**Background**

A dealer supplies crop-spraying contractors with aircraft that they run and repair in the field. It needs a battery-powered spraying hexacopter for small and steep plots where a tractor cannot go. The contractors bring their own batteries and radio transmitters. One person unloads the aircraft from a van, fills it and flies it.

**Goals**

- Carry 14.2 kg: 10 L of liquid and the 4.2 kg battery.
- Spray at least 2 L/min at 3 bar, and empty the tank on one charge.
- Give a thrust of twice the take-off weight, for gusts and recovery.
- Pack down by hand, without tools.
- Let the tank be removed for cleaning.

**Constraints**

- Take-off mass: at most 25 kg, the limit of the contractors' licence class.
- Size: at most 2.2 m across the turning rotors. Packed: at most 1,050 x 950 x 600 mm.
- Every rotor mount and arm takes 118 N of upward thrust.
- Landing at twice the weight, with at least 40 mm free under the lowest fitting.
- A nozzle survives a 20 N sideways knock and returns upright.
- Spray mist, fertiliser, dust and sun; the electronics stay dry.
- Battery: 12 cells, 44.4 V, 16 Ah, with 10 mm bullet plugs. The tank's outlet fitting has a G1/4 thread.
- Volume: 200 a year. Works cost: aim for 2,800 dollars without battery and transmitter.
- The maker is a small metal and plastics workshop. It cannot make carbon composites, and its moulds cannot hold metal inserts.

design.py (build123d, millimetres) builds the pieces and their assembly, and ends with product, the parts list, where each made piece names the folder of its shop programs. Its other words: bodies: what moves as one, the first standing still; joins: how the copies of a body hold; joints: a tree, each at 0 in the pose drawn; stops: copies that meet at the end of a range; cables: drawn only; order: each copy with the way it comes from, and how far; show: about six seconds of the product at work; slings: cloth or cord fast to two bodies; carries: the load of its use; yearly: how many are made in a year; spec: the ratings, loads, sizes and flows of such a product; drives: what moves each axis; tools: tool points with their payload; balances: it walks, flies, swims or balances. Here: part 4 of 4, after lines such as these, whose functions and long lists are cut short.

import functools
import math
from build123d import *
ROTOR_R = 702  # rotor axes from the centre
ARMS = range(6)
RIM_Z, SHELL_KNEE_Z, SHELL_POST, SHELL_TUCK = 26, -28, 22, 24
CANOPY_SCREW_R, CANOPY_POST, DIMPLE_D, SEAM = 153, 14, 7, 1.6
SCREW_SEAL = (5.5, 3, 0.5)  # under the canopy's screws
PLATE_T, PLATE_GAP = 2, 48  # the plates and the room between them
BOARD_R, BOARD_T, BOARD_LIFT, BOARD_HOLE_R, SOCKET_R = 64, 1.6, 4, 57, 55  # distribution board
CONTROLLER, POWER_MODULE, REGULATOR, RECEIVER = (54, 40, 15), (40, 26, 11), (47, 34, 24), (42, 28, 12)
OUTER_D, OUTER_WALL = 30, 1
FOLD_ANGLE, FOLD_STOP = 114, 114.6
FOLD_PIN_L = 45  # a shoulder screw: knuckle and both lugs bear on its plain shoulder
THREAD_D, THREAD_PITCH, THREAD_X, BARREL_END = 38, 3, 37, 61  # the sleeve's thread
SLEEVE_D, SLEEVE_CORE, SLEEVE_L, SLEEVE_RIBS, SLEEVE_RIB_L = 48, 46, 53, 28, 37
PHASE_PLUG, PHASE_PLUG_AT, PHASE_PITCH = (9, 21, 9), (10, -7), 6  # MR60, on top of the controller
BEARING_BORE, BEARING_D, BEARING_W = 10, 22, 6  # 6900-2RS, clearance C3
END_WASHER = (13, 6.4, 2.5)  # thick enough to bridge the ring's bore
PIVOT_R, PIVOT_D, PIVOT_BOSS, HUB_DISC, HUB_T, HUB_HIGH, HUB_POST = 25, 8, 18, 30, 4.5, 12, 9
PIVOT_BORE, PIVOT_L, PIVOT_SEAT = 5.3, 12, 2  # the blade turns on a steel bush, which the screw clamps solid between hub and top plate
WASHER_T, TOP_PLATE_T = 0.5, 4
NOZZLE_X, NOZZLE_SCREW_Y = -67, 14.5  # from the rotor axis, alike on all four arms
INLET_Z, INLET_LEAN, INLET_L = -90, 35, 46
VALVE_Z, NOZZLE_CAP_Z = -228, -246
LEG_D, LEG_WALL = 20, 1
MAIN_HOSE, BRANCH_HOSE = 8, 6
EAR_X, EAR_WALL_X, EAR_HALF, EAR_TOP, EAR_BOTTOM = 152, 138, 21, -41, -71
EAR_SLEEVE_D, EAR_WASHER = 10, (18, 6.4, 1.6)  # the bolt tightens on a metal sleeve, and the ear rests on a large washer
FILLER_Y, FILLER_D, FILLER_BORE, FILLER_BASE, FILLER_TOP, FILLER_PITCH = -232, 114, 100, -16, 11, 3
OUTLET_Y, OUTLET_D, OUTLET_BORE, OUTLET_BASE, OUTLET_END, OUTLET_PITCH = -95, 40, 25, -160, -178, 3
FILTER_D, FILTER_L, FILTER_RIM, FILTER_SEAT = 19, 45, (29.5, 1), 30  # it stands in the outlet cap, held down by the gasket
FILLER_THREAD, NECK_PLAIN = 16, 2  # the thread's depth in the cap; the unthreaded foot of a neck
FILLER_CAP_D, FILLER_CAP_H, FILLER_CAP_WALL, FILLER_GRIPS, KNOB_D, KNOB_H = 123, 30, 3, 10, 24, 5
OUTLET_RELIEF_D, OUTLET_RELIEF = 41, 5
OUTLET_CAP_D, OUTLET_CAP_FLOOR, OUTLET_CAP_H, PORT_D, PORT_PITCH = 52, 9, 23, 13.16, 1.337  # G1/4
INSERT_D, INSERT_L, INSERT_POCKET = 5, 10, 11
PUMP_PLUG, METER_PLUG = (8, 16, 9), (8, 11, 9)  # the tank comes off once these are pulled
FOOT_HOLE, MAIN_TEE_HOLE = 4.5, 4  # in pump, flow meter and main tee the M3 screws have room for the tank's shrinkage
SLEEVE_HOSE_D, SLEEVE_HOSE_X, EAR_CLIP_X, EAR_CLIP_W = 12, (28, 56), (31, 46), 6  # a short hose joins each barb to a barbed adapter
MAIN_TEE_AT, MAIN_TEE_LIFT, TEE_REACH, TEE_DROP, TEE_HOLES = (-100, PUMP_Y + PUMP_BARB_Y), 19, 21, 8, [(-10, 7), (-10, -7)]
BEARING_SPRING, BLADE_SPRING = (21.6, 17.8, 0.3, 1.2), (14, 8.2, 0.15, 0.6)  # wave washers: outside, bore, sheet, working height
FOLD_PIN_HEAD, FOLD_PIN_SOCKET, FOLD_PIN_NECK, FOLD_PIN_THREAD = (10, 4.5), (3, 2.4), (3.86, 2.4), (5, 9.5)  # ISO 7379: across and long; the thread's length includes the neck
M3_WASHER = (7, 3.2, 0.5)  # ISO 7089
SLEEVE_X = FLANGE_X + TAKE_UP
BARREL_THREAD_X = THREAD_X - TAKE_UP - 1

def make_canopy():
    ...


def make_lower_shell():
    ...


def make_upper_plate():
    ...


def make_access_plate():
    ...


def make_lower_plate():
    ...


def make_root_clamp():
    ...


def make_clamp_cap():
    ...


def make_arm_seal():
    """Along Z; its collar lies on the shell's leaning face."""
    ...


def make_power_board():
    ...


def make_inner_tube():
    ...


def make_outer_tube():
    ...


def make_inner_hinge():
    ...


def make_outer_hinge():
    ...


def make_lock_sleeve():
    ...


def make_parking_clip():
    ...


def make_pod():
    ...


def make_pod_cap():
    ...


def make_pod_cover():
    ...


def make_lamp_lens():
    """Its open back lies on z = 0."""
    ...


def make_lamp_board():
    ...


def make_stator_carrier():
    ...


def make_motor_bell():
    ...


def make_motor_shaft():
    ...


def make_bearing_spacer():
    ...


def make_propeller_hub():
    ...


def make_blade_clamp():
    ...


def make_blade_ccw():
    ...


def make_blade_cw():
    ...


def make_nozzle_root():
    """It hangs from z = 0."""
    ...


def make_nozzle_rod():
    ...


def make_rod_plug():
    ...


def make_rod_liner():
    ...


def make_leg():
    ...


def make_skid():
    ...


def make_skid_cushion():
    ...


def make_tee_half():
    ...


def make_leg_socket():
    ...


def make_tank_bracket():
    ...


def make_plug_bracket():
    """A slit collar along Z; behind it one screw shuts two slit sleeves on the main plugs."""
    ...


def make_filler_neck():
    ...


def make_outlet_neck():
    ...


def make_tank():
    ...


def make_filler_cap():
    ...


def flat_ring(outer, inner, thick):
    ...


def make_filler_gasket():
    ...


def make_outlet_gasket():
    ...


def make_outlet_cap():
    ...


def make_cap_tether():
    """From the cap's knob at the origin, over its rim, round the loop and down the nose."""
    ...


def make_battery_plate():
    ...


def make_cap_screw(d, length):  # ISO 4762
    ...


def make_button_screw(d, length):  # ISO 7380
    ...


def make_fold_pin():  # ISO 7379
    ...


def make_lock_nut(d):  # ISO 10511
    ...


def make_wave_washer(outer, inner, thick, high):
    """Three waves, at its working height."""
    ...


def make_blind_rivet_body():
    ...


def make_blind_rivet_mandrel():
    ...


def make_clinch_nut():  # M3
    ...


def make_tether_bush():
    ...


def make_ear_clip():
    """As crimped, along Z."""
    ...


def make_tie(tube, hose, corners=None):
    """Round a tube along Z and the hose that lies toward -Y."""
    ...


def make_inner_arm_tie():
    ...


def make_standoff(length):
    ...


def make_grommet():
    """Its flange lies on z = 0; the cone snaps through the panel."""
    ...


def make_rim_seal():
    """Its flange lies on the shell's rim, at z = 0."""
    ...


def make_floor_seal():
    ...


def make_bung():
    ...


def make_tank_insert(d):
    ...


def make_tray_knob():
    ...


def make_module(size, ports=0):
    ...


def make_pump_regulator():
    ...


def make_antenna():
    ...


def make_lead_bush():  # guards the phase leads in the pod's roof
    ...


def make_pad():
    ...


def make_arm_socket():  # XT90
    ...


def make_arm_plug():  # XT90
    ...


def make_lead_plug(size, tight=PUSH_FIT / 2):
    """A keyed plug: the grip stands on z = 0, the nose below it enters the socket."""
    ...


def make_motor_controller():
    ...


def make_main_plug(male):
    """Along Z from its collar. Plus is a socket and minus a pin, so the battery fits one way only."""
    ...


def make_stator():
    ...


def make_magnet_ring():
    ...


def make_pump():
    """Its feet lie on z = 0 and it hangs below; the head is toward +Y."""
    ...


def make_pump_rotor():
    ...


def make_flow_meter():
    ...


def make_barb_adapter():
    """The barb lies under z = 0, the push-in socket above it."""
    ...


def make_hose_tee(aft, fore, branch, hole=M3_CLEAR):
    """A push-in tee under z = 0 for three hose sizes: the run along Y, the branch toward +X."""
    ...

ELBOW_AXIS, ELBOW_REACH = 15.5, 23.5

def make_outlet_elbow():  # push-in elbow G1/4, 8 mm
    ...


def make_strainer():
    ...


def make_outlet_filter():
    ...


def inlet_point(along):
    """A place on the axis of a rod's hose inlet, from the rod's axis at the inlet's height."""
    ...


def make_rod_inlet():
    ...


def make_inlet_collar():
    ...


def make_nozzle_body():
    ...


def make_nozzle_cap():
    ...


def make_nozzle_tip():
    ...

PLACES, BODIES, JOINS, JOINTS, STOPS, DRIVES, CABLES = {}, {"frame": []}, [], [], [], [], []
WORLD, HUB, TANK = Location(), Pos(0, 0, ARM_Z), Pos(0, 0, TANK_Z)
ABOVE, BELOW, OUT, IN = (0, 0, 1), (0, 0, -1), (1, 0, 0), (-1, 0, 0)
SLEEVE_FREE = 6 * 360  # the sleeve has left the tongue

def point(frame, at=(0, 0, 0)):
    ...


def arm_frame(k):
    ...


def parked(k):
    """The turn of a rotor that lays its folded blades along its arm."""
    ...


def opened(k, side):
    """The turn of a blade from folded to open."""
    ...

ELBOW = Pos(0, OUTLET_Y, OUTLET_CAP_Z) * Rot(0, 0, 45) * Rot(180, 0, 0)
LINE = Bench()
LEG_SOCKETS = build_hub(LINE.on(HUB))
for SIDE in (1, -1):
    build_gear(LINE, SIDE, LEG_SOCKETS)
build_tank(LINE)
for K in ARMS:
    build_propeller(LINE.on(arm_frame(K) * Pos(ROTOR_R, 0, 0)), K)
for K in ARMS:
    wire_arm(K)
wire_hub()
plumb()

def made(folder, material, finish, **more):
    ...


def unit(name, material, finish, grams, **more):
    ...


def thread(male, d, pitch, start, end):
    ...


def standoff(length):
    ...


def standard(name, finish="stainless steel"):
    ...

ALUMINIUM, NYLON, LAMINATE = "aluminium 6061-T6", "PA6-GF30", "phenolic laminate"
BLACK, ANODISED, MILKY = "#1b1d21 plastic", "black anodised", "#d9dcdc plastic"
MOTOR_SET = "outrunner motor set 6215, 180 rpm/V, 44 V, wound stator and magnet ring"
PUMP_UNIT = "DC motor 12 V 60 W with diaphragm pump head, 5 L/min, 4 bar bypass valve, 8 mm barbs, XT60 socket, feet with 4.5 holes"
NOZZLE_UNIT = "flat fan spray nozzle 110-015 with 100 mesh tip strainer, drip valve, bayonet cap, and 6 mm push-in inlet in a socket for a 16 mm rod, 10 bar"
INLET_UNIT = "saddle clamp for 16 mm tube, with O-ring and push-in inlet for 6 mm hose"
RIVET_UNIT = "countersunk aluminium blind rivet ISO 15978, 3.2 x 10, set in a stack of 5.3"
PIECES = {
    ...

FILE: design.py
    "Clamp cap": made("clamp_cap", ALUMINIUM, ANODISED),
    "Arm seal": made("arm_seal", "rubber EPDM", "black rubber"),
    "Power board": made("power_board", "FR4", "black"),
    "Inner tube": made("inner_tube", ALUMINIUM, ANODISED),
    "Outer tube": made("outer_tube", ALUMINIUM, ANODISED),
    "Inner hinge": made("inner_hinge", NYLON, BLACK),
    "Outer hinge": made("outer_hinge", ALUMINIUM, ANODISED, threads=[thread(True, THREAD_D, THREAD_PITCH, (BARREL_THREAD_X, 0, 0), (BARREL_END, 0, 0))]),
    "Lock sleeve": made("lock_sleeve", NYLON, BLACK, threads=[thread(False, THREAD_D, THREAD_PITCH, (0, 0, THREAD_X - SLEEVE_X), (0, 0, SLEEVE_L - 3))]),
    "Parking clip": made("parking_clip", "PA6", BLACK),
    "Pod": made("pod", ALUMINIUM, ANODISED),
    "Pod cap": made("pod_cap", "aluminium 6063-T6", ANODISED),
    "Pod cover": made("pod_cover", "aluminium 5052-H32", ANODISED),
    "Lamp lens": made("lamp_lens", "PC", "clear"),
    "Lamp board": made("lamp_board", "FR4", "white"),
    "Stator carrier": made("stator_carrier", ALUMINIUM, ANODISED),
    "Motor bell": made("motor_bell", ALUMINIUM, ANODISED),
    "Motor shaft": made("motor_shaft", "stainless steel 303", "stainless steel"),
    "Bearing spacer": made("bearing_spacer", ALUMINIUM, "aluminium"),
    "Propeller hub": made("propeller_hub", "aluminium 7075-T6", ANODISED),
    "Blade clamp": made("blade_clamp", ALUMINIUM, ANODISED),
    "Blade CCW": unit("carbon-fibre folding blade 23 x 8.8 inch, CCW, rated 7200 rpm, eye 8.4 thick with 8.2 bore", "carbon fibre and epoxy", "#3a3f46 plastic", 46),
    "Blade CW": unit("carbon-fibre folding blade 23 x 8.8 inch, CW, rated 7200 rpm, eye 8.4 thick with 8.2 bore", "carbon fibre and epoxy", "#3a3f46 plastic", 46),
    "Nozzle root": made("nozzle_root", "TPU", "black rubber"),
    "Nozzle rod": made("nozzle_rod", ALUMINIUM, ANODISED),
    "Rod plug": made("rod_plug", ALUMINIUM, ANODISED),
    "Leg": made("leg", ALUMINIUM, ANODISED),
    "Skid": made("skid", ALUMINIUM, ANODISED),
    "Skid cushion": made("skid_cushion", "foam", "#26292e foam"),
    "Tee half": made("tee_half", NYLON, BLACK),
    "Leg socket": made("leg_socket", NYLON, BLACK),
    "Tank bracket": made("tank_bracket", NYLON, BLACK),
    "Plug bracket": made("plug_bracket", "ASA", BLACK),
    "Tank": made("tank", "HDPE", MILKY),
    "Filler neck": made("filler_neck", "HDPE", MILKY, threads=[thread(True, FILLER_D, FILLER_PITCH, (0, 0, NECK_PLAIN), (0, 0, FILLER_TOP - FILLER_BASE))]),
    "Outlet neck": made("outlet_neck", "HDPE", MILKY, threads=[thread(True, OUTLET_D, OUTLET_PITCH, (0, 0, NECK_PLAIN), (0, 0, OUTLET_BASE - OUTLET_END))]),
    "Filler cap": made("filler_cap", "PP", BLACK, threads=[thread(False, FILLER_D, FILLER_PITCH, (0, 0, -FILLER_CAP_WALL - FILLER_THREAD), (0, 0, -FILLER_CAP_WALL))]),
    "Filler gasket": made("filler_gasket", "rubber EPDM", "black rubber"),
    "Outlet gasket": made("outlet_gasket", "rubber EPDM", "black rubber"),
    "Outlet cap": made("outlet_cap", "acetal (POM)", "white plastic", threads=[thread(False, OUTLET_D, OUTLET_PITCH, (0, 0, OUTLET_CAP_FLOOR + OUTLET_RELIEF), (0, 0, OUTLET_CAP_H))]),
    "Cap tether": made("cap_tether", "rubber EPDM", "black rubber"),
    "Battery plate": made("battery_plate", "aluminium 5052-H32", ANODISED),
    "Rod liner": made("rod_liner", "stainless steel 316", "stainless steel"),
    "Stator": unit(MOTOR_SET, "copper on silicon steel", "copper", 185),
    "Magnet ring": unit(MOTOR_SET, "steel and neodymium", "steel", 48),
    "Bearing outer ring": {"bought": "BEARING 6900"},
    "Bearing inner ring": {"bought": "BEARING 6900"},
    "Motor controller": unit("field-oriented motor controller 80 A, 12 cells, potted, with MR60 motor socket and 12 V lamp socket", "aluminium and epoxy", BLACK, 58),
    "Phase plug": unit("MR60 three-pole plug, 30 A, 60 A peak", "nylon and brass", "yellow plastic", 4),
    "Bearing spring": unit("wave spring washer for bearing 608, 21.6 x 17.8 x 0.3, 30 N", "spring steel", "bright steel", 0.28, flexible=True),
    "Blade spring": unit("wave spring washer 8 x 14 x 0.15, for 8 mm shaft, 25 N", "spring steel", "bright steel", 0.12, flexible=True),
    "Blade bush": unit("stainless steel spacer 5.3 x 8 x 12", "stainless steel", "stainless steel", 2.7),
    "Blade washer": unit("nylon friction washer 8.2 x 18 x 0.5", "nylon", "white plastic", 0.12),
    "Blade screw": standard("ISO4762 M5x25", "steel"),
    "Fold pin": unit("shoulder screw 6 x 45, M5, ISO 7379, 12.9, zinc flake", "alloy steel 12.9", "zinc steel", 13.9,
                     threads=[thread(True, FOLD_PIN_THREAD[0], 0.8, (0, 0, -FOLD_PIN_L - FOLD_PIN_NECK[1]), (0, 0, -FOLD_PIN_L - FOLD_PIN_THREAD[1]))]),
    "Blind rivet body": unit(RIVET_UNIT, "aluminium AlMg3.5", "aluminium", 0.21, set=True),
    "Blind rivet mandrel": unit(RIVET_UNIT, "mild steel", "zinc steel", 0.26),
    "Hinge bung": unit("rubber blanking plug for a 6 mm hole", "rubber", "black rubber", 0.3),
    "Lead bush": unit("rubber sleeve grommet for a 10 mm hole, 8 bore", "rubber", "black rubber", 0.25),
    "Flight controller": unit("agricultural flight controller 5 V 2 W, with gyroscopes, accelerometers and barometer", "aluminium", "dark grey anodised", 56),
    "Power module": unit("power module 12 to 60 V in, 5 V 3 A out", "aluminium", ANODISED, 22),
    "Pump regulator": unit("pump regulator 15 to 60 V in, 12 V 6 A 72 W out, 8 A peak", "ABS and epoxy", BLACK, 72),
    "Receiver": unit("radio receiver 2.4 GHz, 5 V 0.5 W", "ABS", BLACK, 15),
    "Satellite unit": unit("satellite receiver with compass, 5 V 0.5 W", "ABS", BLACK, 32),
    "Foam pad": unit("double-sided foam tape pad 30 x 24 x 2", "foam", "grey foam", 0.3),
    "Arm socket": unit("XT90 socket 90 A, for boards", "nylon and brass", "yellow plastic", 7),
    "Arm plug": unit("XT90 plug 90 A", "nylon and brass", "yellow plastic", 8),
    "Main plug red": unit("anti-spark bullet plug 10 mm, female, 180 A, 400 A peak, red", "nylon and brass", "red plastic", 20),
    "Main plug black": unit("bullet plug 10 mm, male, 180 A, 400 A peak, black", "nylon and brass", BLACK, 20),
    "Pump plug": unit("XT60 plug 30 A", "nylon and brass", "yellow plastic", 3.5),
    "Meter plug": unit("sealed three-pole sensor plug, latching, 2 A", "nylon and brass", BLACK, 1.5),
    "Rim seal": unit("self-adhesive EPDM foam T-section seal, 1.1 m", "foam", "black foam", 8),
    "Floor seal": unit("self-adhesive EPDM foam sealing strip 4 x 3.5, 1.05 m", "foam", "black foam", 4),
    "Sealing washer": unit("self-retaining nylon sealing washer 3 x 5.5 x 0.5", "nylon", "white plastic", 0.01),
    "Grommet": unit("push-in cable grommet with conical lead, 8.5 mm bore, 12 mm hole", "rubber", "black rubber", 0.95),
    "Standoff 48": standoff(PLATE_GAP),
    "Standoff 22": standoff(SHELL_POST),
    "Standoff 14": standoff(CANOPY_POST),
    "Board spacer": unit("nylon spacer 3.2 x 6 x 4", "nylon", "white plastic", 0.1),
    "Tee spacer": unit("nylon spacer 3.2 x 6 x 19", "nylon", "white plastic", 0.45),
    "Ear sleeve": unit("aluminium spacer 6.4 x 10 x 30", "aluminium", "aluminium", 3.8),
    "Ear washer": unit("large washer ISO7093 M6, 18 x 1.6, stainless steel", "stainless steel", "stainless steel", 2.8),
    "Tether bush": unit("nylon shoulder washer 3.2 x 5 x 2.4, flange 9", "nylon", BLACK, 0.1),
    "Barb hose": unit("EPDM hose 8 x 12, 28 long, 10 bar", "rubber EPDM", "black rubber", 2),
    "Barb adapter": unit("straight adapter, 8 mm hose barb to 8 mm push-in, 10 bar", "acetal", BLACK, 3),
    "Ear clip": unit("ear clamp 13.3, 6 wide", "stainless steel", "stainless steel", 1.4),
    "Inner arm tie": unit("cable tie 3.6 x 300, nylon, 180 N", "nylon", BLACK, 0.6, flexible=True),
    "Outer arm tie": unit("cable tie 3.6 x 200, nylon, 180 N", "nylon", BLACK, 0.5, flexible=True),
    "Leg tie": unit("cable tie 3.6 x 140, nylon, 180 N", "nylon", BLACK, 0.4, flexible=True),
    "Clinch nut": standard("CLINCH M3"),
    "Pump": unit(PUMP_UNIT, "nylon and steel", BLACK, 350),
    "Pump rotor": unit(PUMP_UNIT, "copper and steel", "steel", 130),
    "Flow meter": unit("turbine flow meter 0.3 to 6 L/min, 5 V, push-in 8 mm, ears with 4.5 holes", "acetal", "white plastic", 25),
    "Main tee": unit("push-in tee 8 mm, with 4 mm fixing holes", "PBT", BLACK, 12),
    "Branch tee right": unit("push-in reducing tee 8, 6, 6 mm", "PBT", BLACK, 10),
    "Branch tee left": unit("push-in reducing tee 6, 8, 6 mm", "PBT", BLACK, 10),
    "Outlet elbow": unit("swivel push-in elbow G1/4, 8 mm tube, 10 bar", "PBT and brass", BLACK, 22, threads=[thread(True, PORT_D, PORT_PITCH, (0, 0, 0), (0, 0, -7))]),
    "Strainer": unit("tank filler strainer 103 mm, 30 mesh", "PP", "white plastic", 20),
    "Outlet filter": unit("flanged suction filter 19 x 45, 100 mesh", "PP and stainless steel", "white plastic", 3),
    "Tank insert M3": unit("heat-set insert M3 x 10 with opposed 5.4 knurls, for a 5 hole", "brass", "brass", 1.2, threads=[thread(False, 3, 0.5, (0, 0, 0), (0, 0, -INSERT_L))]),
    "Tank insert M4": unit("heat-set insert M4 x 10 with opposed 5.4 knurls, for a 5 hole", "stainless steel", "blackened steel", 0.8, threads=[thread(False, 4, 0.7, (0, 0, 0), (0, 0, -INSERT_L))]),
    "Plate knob": unit("knurled thumb screw M3 x 7", "aluminium", "aluminium", 6, threads=[thread(True, 3, 0.5, (0, 0, 0), (0, 0, -7))]),
    "Rod inlet": unit(INLET_UNIT, "acetal", BLACK, 8),
    "Inlet collar": unit(INLET_UNIT, "acetal", "blue plastic", 0.4),
    "Nozzle body": unit(NOZZLE_UNIT, "PP", BLACK, 24),
    "Nozzle cap": unit(NOZZLE_UNIT, "PP", "#0f8a55 plastic", 5),
    "Nozzle tip": unit(NOZZLE_UNIT, "acetal", "#0f8a55 plastic", 1.5),
    "Washer M3": standard("ISO7089 M3"),
    "Washer M6": unit("hardened stainless steel washer 6.4 x 13 x 2.5", "stainless steel", "stainless steel", 2),
    **{name: standard("ISO4762 " + name.split()[-1]) for name in PLACES if name.startswith("Screw")},
    **{name: standard("ISO7380 " + name.split()[-1]) for name in PLACES if name.startswith("Button screw")},
    **{name: standard("ISO10511 " + name.split()[-1]) for name in PLACES if name.startswith("Lock nut")},
}


def each(joint, value):
    return {f"{joint} {k + 1}": value(k) for k in ARMS}


def blades(share):
    return {f"blade {k + 1}{'ab'[side]}": share * opened(k, side) for k in ARMS for side in (0, 1)}


def spun(turns):
    return each("rotor", lambda k: parked(k) + (-1) ** k * 360 * turns)


SHOW = [{"move": blades(1), "seconds": 0.8},
        {"light": True, "seconds": 0.2},
        {"move": {**spun(6), "pump": 3600}, "seconds": 2.8, "steady": True},
        {"move": {**blades(0), **each("sleeve", lambda k: SLEEVE_FREE)}, "seconds": 0.9},
        {"move": each("fold", lambda k: FOLD_ANGLE), "seconds": 1.5}]


NOZZLE = arm_frame(0) * Pos(ROTOR_R + NOZZLE_X, 0, 0)
FLOWS = [{"of": "water", "bar": 0, "in": point(TANK, (FILTER_D, OUTLET_Y, OUTLET_BASE + 10)), "out": point(TANK * ELBOW, (ELBOW_REACH - 3, 0, ELBOW_AXIS)), "bore": 5},
         {"of": "water", "bar": 3, "in": point(NOZZLE * Pos(0, 0, INLET_Z), inlet_point(INLET_L - 6)), "out": point(NOZZLE, (0, 0, NOZZLE_CAP_Z - 18)), "bore": 3}]


def copies(piece, shape):
    return [place * shape for place in PLACES[piece]]


if __name__ == "__main__":
    assembly = Compound(children=[
        *copies("Canopy", make_canopy()),  # Canopy
        *copies("Lower shell", make_lower_shell()),  # Lower shell
        *copies("Upper plate", make_upper_plate()),  # Upper plate
        *copies("Access plate", make_access_plate()),  # Access plate
        *copies("Lower plate", make_lower_plate()),  # Lower plate
        *copies("Root clamp", make_root_clamp()),  # Root clamp
        *copies("Clamp cap", make_clamp_cap()),  # Clamp cap
        *copies("Arm seal", make_arm_seal()),  # Arm seal
        *copies("Power board", make_power_board()),  # Power board
        *copies("Inner tube", make_inner_tube()),  # Inner tube
        *copies("Outer tube", make_outer_tube()),  # Outer tube
        *copies("Inner hinge", make_inner_hinge()),  # Inner hinge
        *copies("Outer hinge", make_outer_hinge()),  # Outer hinge
        *copies("Lock sleeve", make_lock_sleeve()),  # Lock sleeve
        *copies("Parking clip", make_parking_clip()),  # Parking clip
        *copies("Pod", make_pod()),  # Pod
        *copies("Pod cap", make_pod_cap()),  # Pod cap
        *copies("Pod cover", make_pod_cover()),  # Pod cover
        *copies("Lamp lens", make_lamp_lens()),  # Lamp lens
        *copies("Lamp board", make_lamp_board()),  # Lamp board
        *copies("Stator carrier", make_stator_carrier()),  # Stator carrier
        *copies("Motor bell", make_motor_bell()),  # Motor bell
        *copies("Motor shaft", make_motor_shaft()),  # Motor shaft
        *copies("Bearing spacer", make_bearing_spacer()),  # Bearing spacer
        *copies("Propeller hub", make_propeller_hub()),  # Propeller hub
        *copies("Blade clamp", make_blade_clamp()),  # Blade clamp
        *copies("Blade CCW", make_blade_ccw()),  # Blade CCW
        *copies("Blade CW", make_blade_cw()),  # Blade CW
        *copies("Nozzle root", make_nozzle_root()),  # Nozzle root
        *copies("Nozzle rod", make_nozzle_rod()),  # Nozzle rod
        *copies("Rod plug", make_rod_plug()),  # Rod plug
        *copies("Leg", make_leg()),  # Leg
        *copies("Skid", make_skid()),  # Skid
        *copies("Skid cushion", make_skid_cushion()),  # Skid cushion
        *copies("Tee half", make_tee_half()),  # Tee half
        *copies("Leg socket", make_leg_socket()),  # Leg socket
        *copies("Tank bracket", make_tank_bracket()),  # Tank bracket
        *copies("Plug bracket", make_plug_bracket()),  # Plug bracket
        *copies("Tank", make_tank()),  # Tank
        *copies("Filler neck", make_filler_neck()),  # Filler neck
        *copies("Outlet neck", make_outlet_neck()),  # Outlet neck
        *copies("Filler cap", make_filler_cap()),  # Filler cap
        *copies("Filler gasket", make_filler_gasket()),  # Filler gasket
        *copies("Outlet gasket", make_outlet_gasket()),  # Outlet gasket
        *copies("Outlet cap", make_outlet_cap()),  # Outlet cap
        *copies("Cap tether", make_cap_tether()),  # Cap tether
        *copies("Battery plate", make_battery_plate()),  # Battery plate
        *copies("Rod liner", make_rod_liner()),  # Rod liner
        *copies("Stator", make_stator()),  # Stator
        *copies("Magnet ring", make_magnet_ring()),  # Magnet ring
        *copies("Bearing outer ring", flat_ring(BEARING_D, 14.2, BEARING_W)),  # Bearing outer ring
        *copies("Bearing inner ring", flat_ring(13.8, BEARING_BORE, BEARING_W)),  # Bearing inner ring
        *copies("Motor controller", make_motor_controller()),  # Motor controller
        *copies("Phase plug", make_lead_plug(PHASE_PLUG)),  # Phase plug
        *copies("Bearing spring", make_wave_washer(*BEARING_SPRING)),  # Bearing spring
        *copies("Blade spring", make_wave_washer(*BLADE_SPRING)),  # Blade spring
        *copies("Blade bush", flat_ring(PIVOT_D, PIVOT_BORE, PIVOT_L)),  # Blade bush
        *copies("Blade washer", flat_ring(PIVOT_BOSS, PIVOT_D + 0.2, WASHER_T)),  # Blade washer
        *copies("Blade screw", make_cap_screw(5, 25)),  # Blade screw
        *copies("Blind rivet body", make_blind_rivet_body()),  # Blind rivet body
        *copies("Blind rivet mandrel", make_blind_rivet_mandrel()),  # Blind rivet mandrel
        *copies("Hinge bung", make_bung()),  # Hinge bung
        *copies("Lead bush", make_lead_bush()),  # Lead bush
        *copies("Flight controller", make_module(CONTROLLER, 7)),  # Flight controller
        *copies("Power module", make_module(POWER_MODULE)),  # Power module
        *copies("Pump regulator", make_pump_regulator()),  # Pump regulator
        *copies("Receiver", make_module(RECEIVER)),  # Receiver
        *copies("Satellite unit", make_antenna()),  # Satellite unit
        *copies("Foam pad", make_pad()),  # Foam pad
        *copies("Arm socket", make_arm_socket()),  # Arm socket
        *copies("Arm plug", make_arm_plug()),  # Arm plug
        *copies("Main plug red", make_main_plug(male=False)),  # Main plug red
        *copies("Main plug black", make_main_plug(male=True)),  # Main plug black
        *copies("Pump plug", make_lead_plug(PUMP_PLUG)),  # Pump plug
        *copies("Meter plug", make_lead_plug(METER_PLUG)),  # Meter plug
        *copies("Rim seal", make_rim_seal()),  # Rim seal
        *copies("Floor seal", make_floor_seal()),  # Floor seal
        *copies("Sealing washer", flat_ring(*SCREW_SEAL)),  # Sealing washer
        *copies("Grommet", make_grommet()),  # Grommet
        *copies("Standoff 48", make_standoff(PLATE_GAP)),  # Standoff 48
        *copies("Standoff 22", make_standoff(SHELL_POST)),  # Standoff 22
        *copies("Standoff 14", make_standoff(CANOPY_POST)),  # Standoff 14
        *copies("Board spacer", flat_ring(6, 3.2, BOARD_LIFT)),  # Board spacer
        *copies("Tee spacer", flat_ring(6, 3.2, MAIN_TEE_LIFT)),  # Tee spacer

        *copies("Ear sleeve", flat_ring(EAR_SLEEVE_D, EAR_WASHER[1], EAR_TOP - EAR_BOTTOM)),  # Ear sleeve
        *copies("Ear washer", flat_ring(*EAR_WASHER)),  # Ear washer
        *copies("Tether bush", make_tether_bush()),  # Tether bush
        *copies("Barb hose", flat_ring(SLEEVE_HOSE_D, MAIN_HOSE, SLEEVE_HOSE_X[1] - SLEEVE_HOSE_X[0])),  # Barb hose
        *copies("Barb adapter", make_barb_adapter()),  # Barb adapter
        *copies("Ear clip", make_ear_clip()),  # Ear clip
        *copies("Inner arm tie", make_inner_arm_tie()),  # Inner arm tie
        *copies("Outer arm tie", make_tie(OUTER_D, BRANCH_HOSE)),  # Outer arm tie
        *copies("Leg tie", make_tie(LEG_D, MAIN_HOSE)),  # Leg tie
        *copies("Clinch nut", make_clinch_nut()),  # Clinch nut
        *copies("Pump", make_pump()),  # Pump
        *copies("Pump rotor", make_pump_rotor()),  # Pump rotor
        *copies("Flow meter", make_flow_meter()),  # Flow meter
        *copies("Main tee", make_hose_tee(MAIN_HOSE, MAIN_HOSE, MAIN_HOSE, MAIN_TEE_HOLE)),  # Main tee
        *copies("Branch tee right", make_hose_tee(MAIN_HOSE, BRANCH_HOSE, BRANCH_HOSE)),  # Branch tee right
        *copies("Branch tee left", make_hose_tee(BRANCH_HOSE, MAIN_HOSE, BRANCH_HOSE)),  # Branch tee left
        *copies("Outlet elbow", make_outlet_elbow()),  # Outlet elbow
        *copies("Strainer", make_strainer()),  # Strainer
        *copies("Outlet filter", make_outlet_filter()),  # Outlet filter
        *copies("Tank insert M3", make_tank_insert(3)),  # Tank insert M3
        *copies("Tank insert M4", make_tank_insert(4)),  # Tank insert M4
        *copies("Plate knob", make_tray_knob()),  # Plate knob
        *copies("Rod inlet", make_rod_inlet()),  # Rod inlet
        *copies("Inlet collar", make_inlet_collar()),  # Inlet collar
        *copies("Nozzle body", make_nozzle_body()),  # Nozzle body
        *copies("Nozzle cap", make_nozzle_cap()),  # Nozzle cap
        *copies("Nozzle tip", make_nozzle_tip()),  # Nozzle tip
        *copies("Washer M3", flat_ring(*M3_WASHER)),  # Washer M3
        *copies("Washer M6", flat_ring(*END_WASHER)),  # Washer M6
        *copies("Screw M3x14", make_cap_screw(3, 14)),  # Screw M3x14
        *copies("Screw M3x10", make_cap_screw(3, 10)),  # Screw M3x10
        *copies("Screw M3x12", make_cap_screw(3, 12)),  # Screw M3x12
        *copies("Screw M4x40", make_cap_screw(4, 40)),  # Screw M4x40
        *copies("Fold pin", make_fold_pin()),  # Fold pin
        *copies("Screw M3x8", make_cap_screw(3, 8)),  # Screw M3x8
        *copies("Screw M3x20", make_cap_screw(3, 20)),  # Screw M3x20
        *copies("Screw M3x16", make_cap_screw(3, 16)),  # Screw M3x16
        *copies("Screw M3x35", make_cap_screw(3, 35)),  # Screw M3x35
        *copies("Screw M3x30", make_cap_screw(3, 30)),  # Screw M3x30
        *copies("Screw M6x45", make_cap_screw(6, 45)),  # Screw M6x45
        *copies("Button screw M3x8", make_button_screw(3, 8)),  # Button screw M3x8
        *copies("Button screw M3x6", make_button_screw(3, 6)),  # Button screw M3x6
        *copies("Button screw M6x10", make_button_screw(6, 10)),  # Button screw M6x10
        *copies("Button screw M3x10", make_button_screw(3, 10)),  # Button screw M3x10
        *copies("Lock nut M3", make_lock_nut(3)),  # Lock nut M3
        *copies("Lock nut M4", make_lock_nut(4)),  # Lock nut M4
        *copies("Lock nut M5", make_lock_nut(5)),  # Lock nut M5
        *copies("Lock nut M6", make_lock_nut(6)),  # Lock nut M6
    ])

product = {
    "name": "Agricultural spraying hexacopter, 10 L",
    "yearly": 200,
    "pieces": PIECES,
    "bodies": BODIES,
    "joins": JOINS,  # every screw in a metal thread gets medium thread locker; only the rotors' is listed
    "joints": JOINTS,
    "stops": STOPS,
    "slings": [["Cap tether-1", "frame", "filler cap"]],  # a rubber strap that swivels on the cap
    "drives": DRIVES,
    "tools": [{"on": "Tank-1", "at": point(TANK, (0, 0, -60)), "payload_kg": 14.2}],  # 10 L of liquid and the battery
    "balances": True,
    "cables": CABLES,
    "order": LINE.steps,
    "show": SHOW,
    "carries": [{"on": ["Tank-1"], "newtons": 98}, {"on": ["Battery plate-1"], "newtons": 41}],
    "spec": {"grams": 12200, "volts": 44.4,  # as drawn, 1.6 kg above the budget: frame 5 kg, pods 4.3 kg, spray gear and avionics 1.3 kg
             "mates": [["Outlet cap-1", "G1/4"]], "flows": FLOWS,
             "loads": [{"on": "Propeller hub-1", "newtons": 118, "way": list(ABOVE)}]},
}
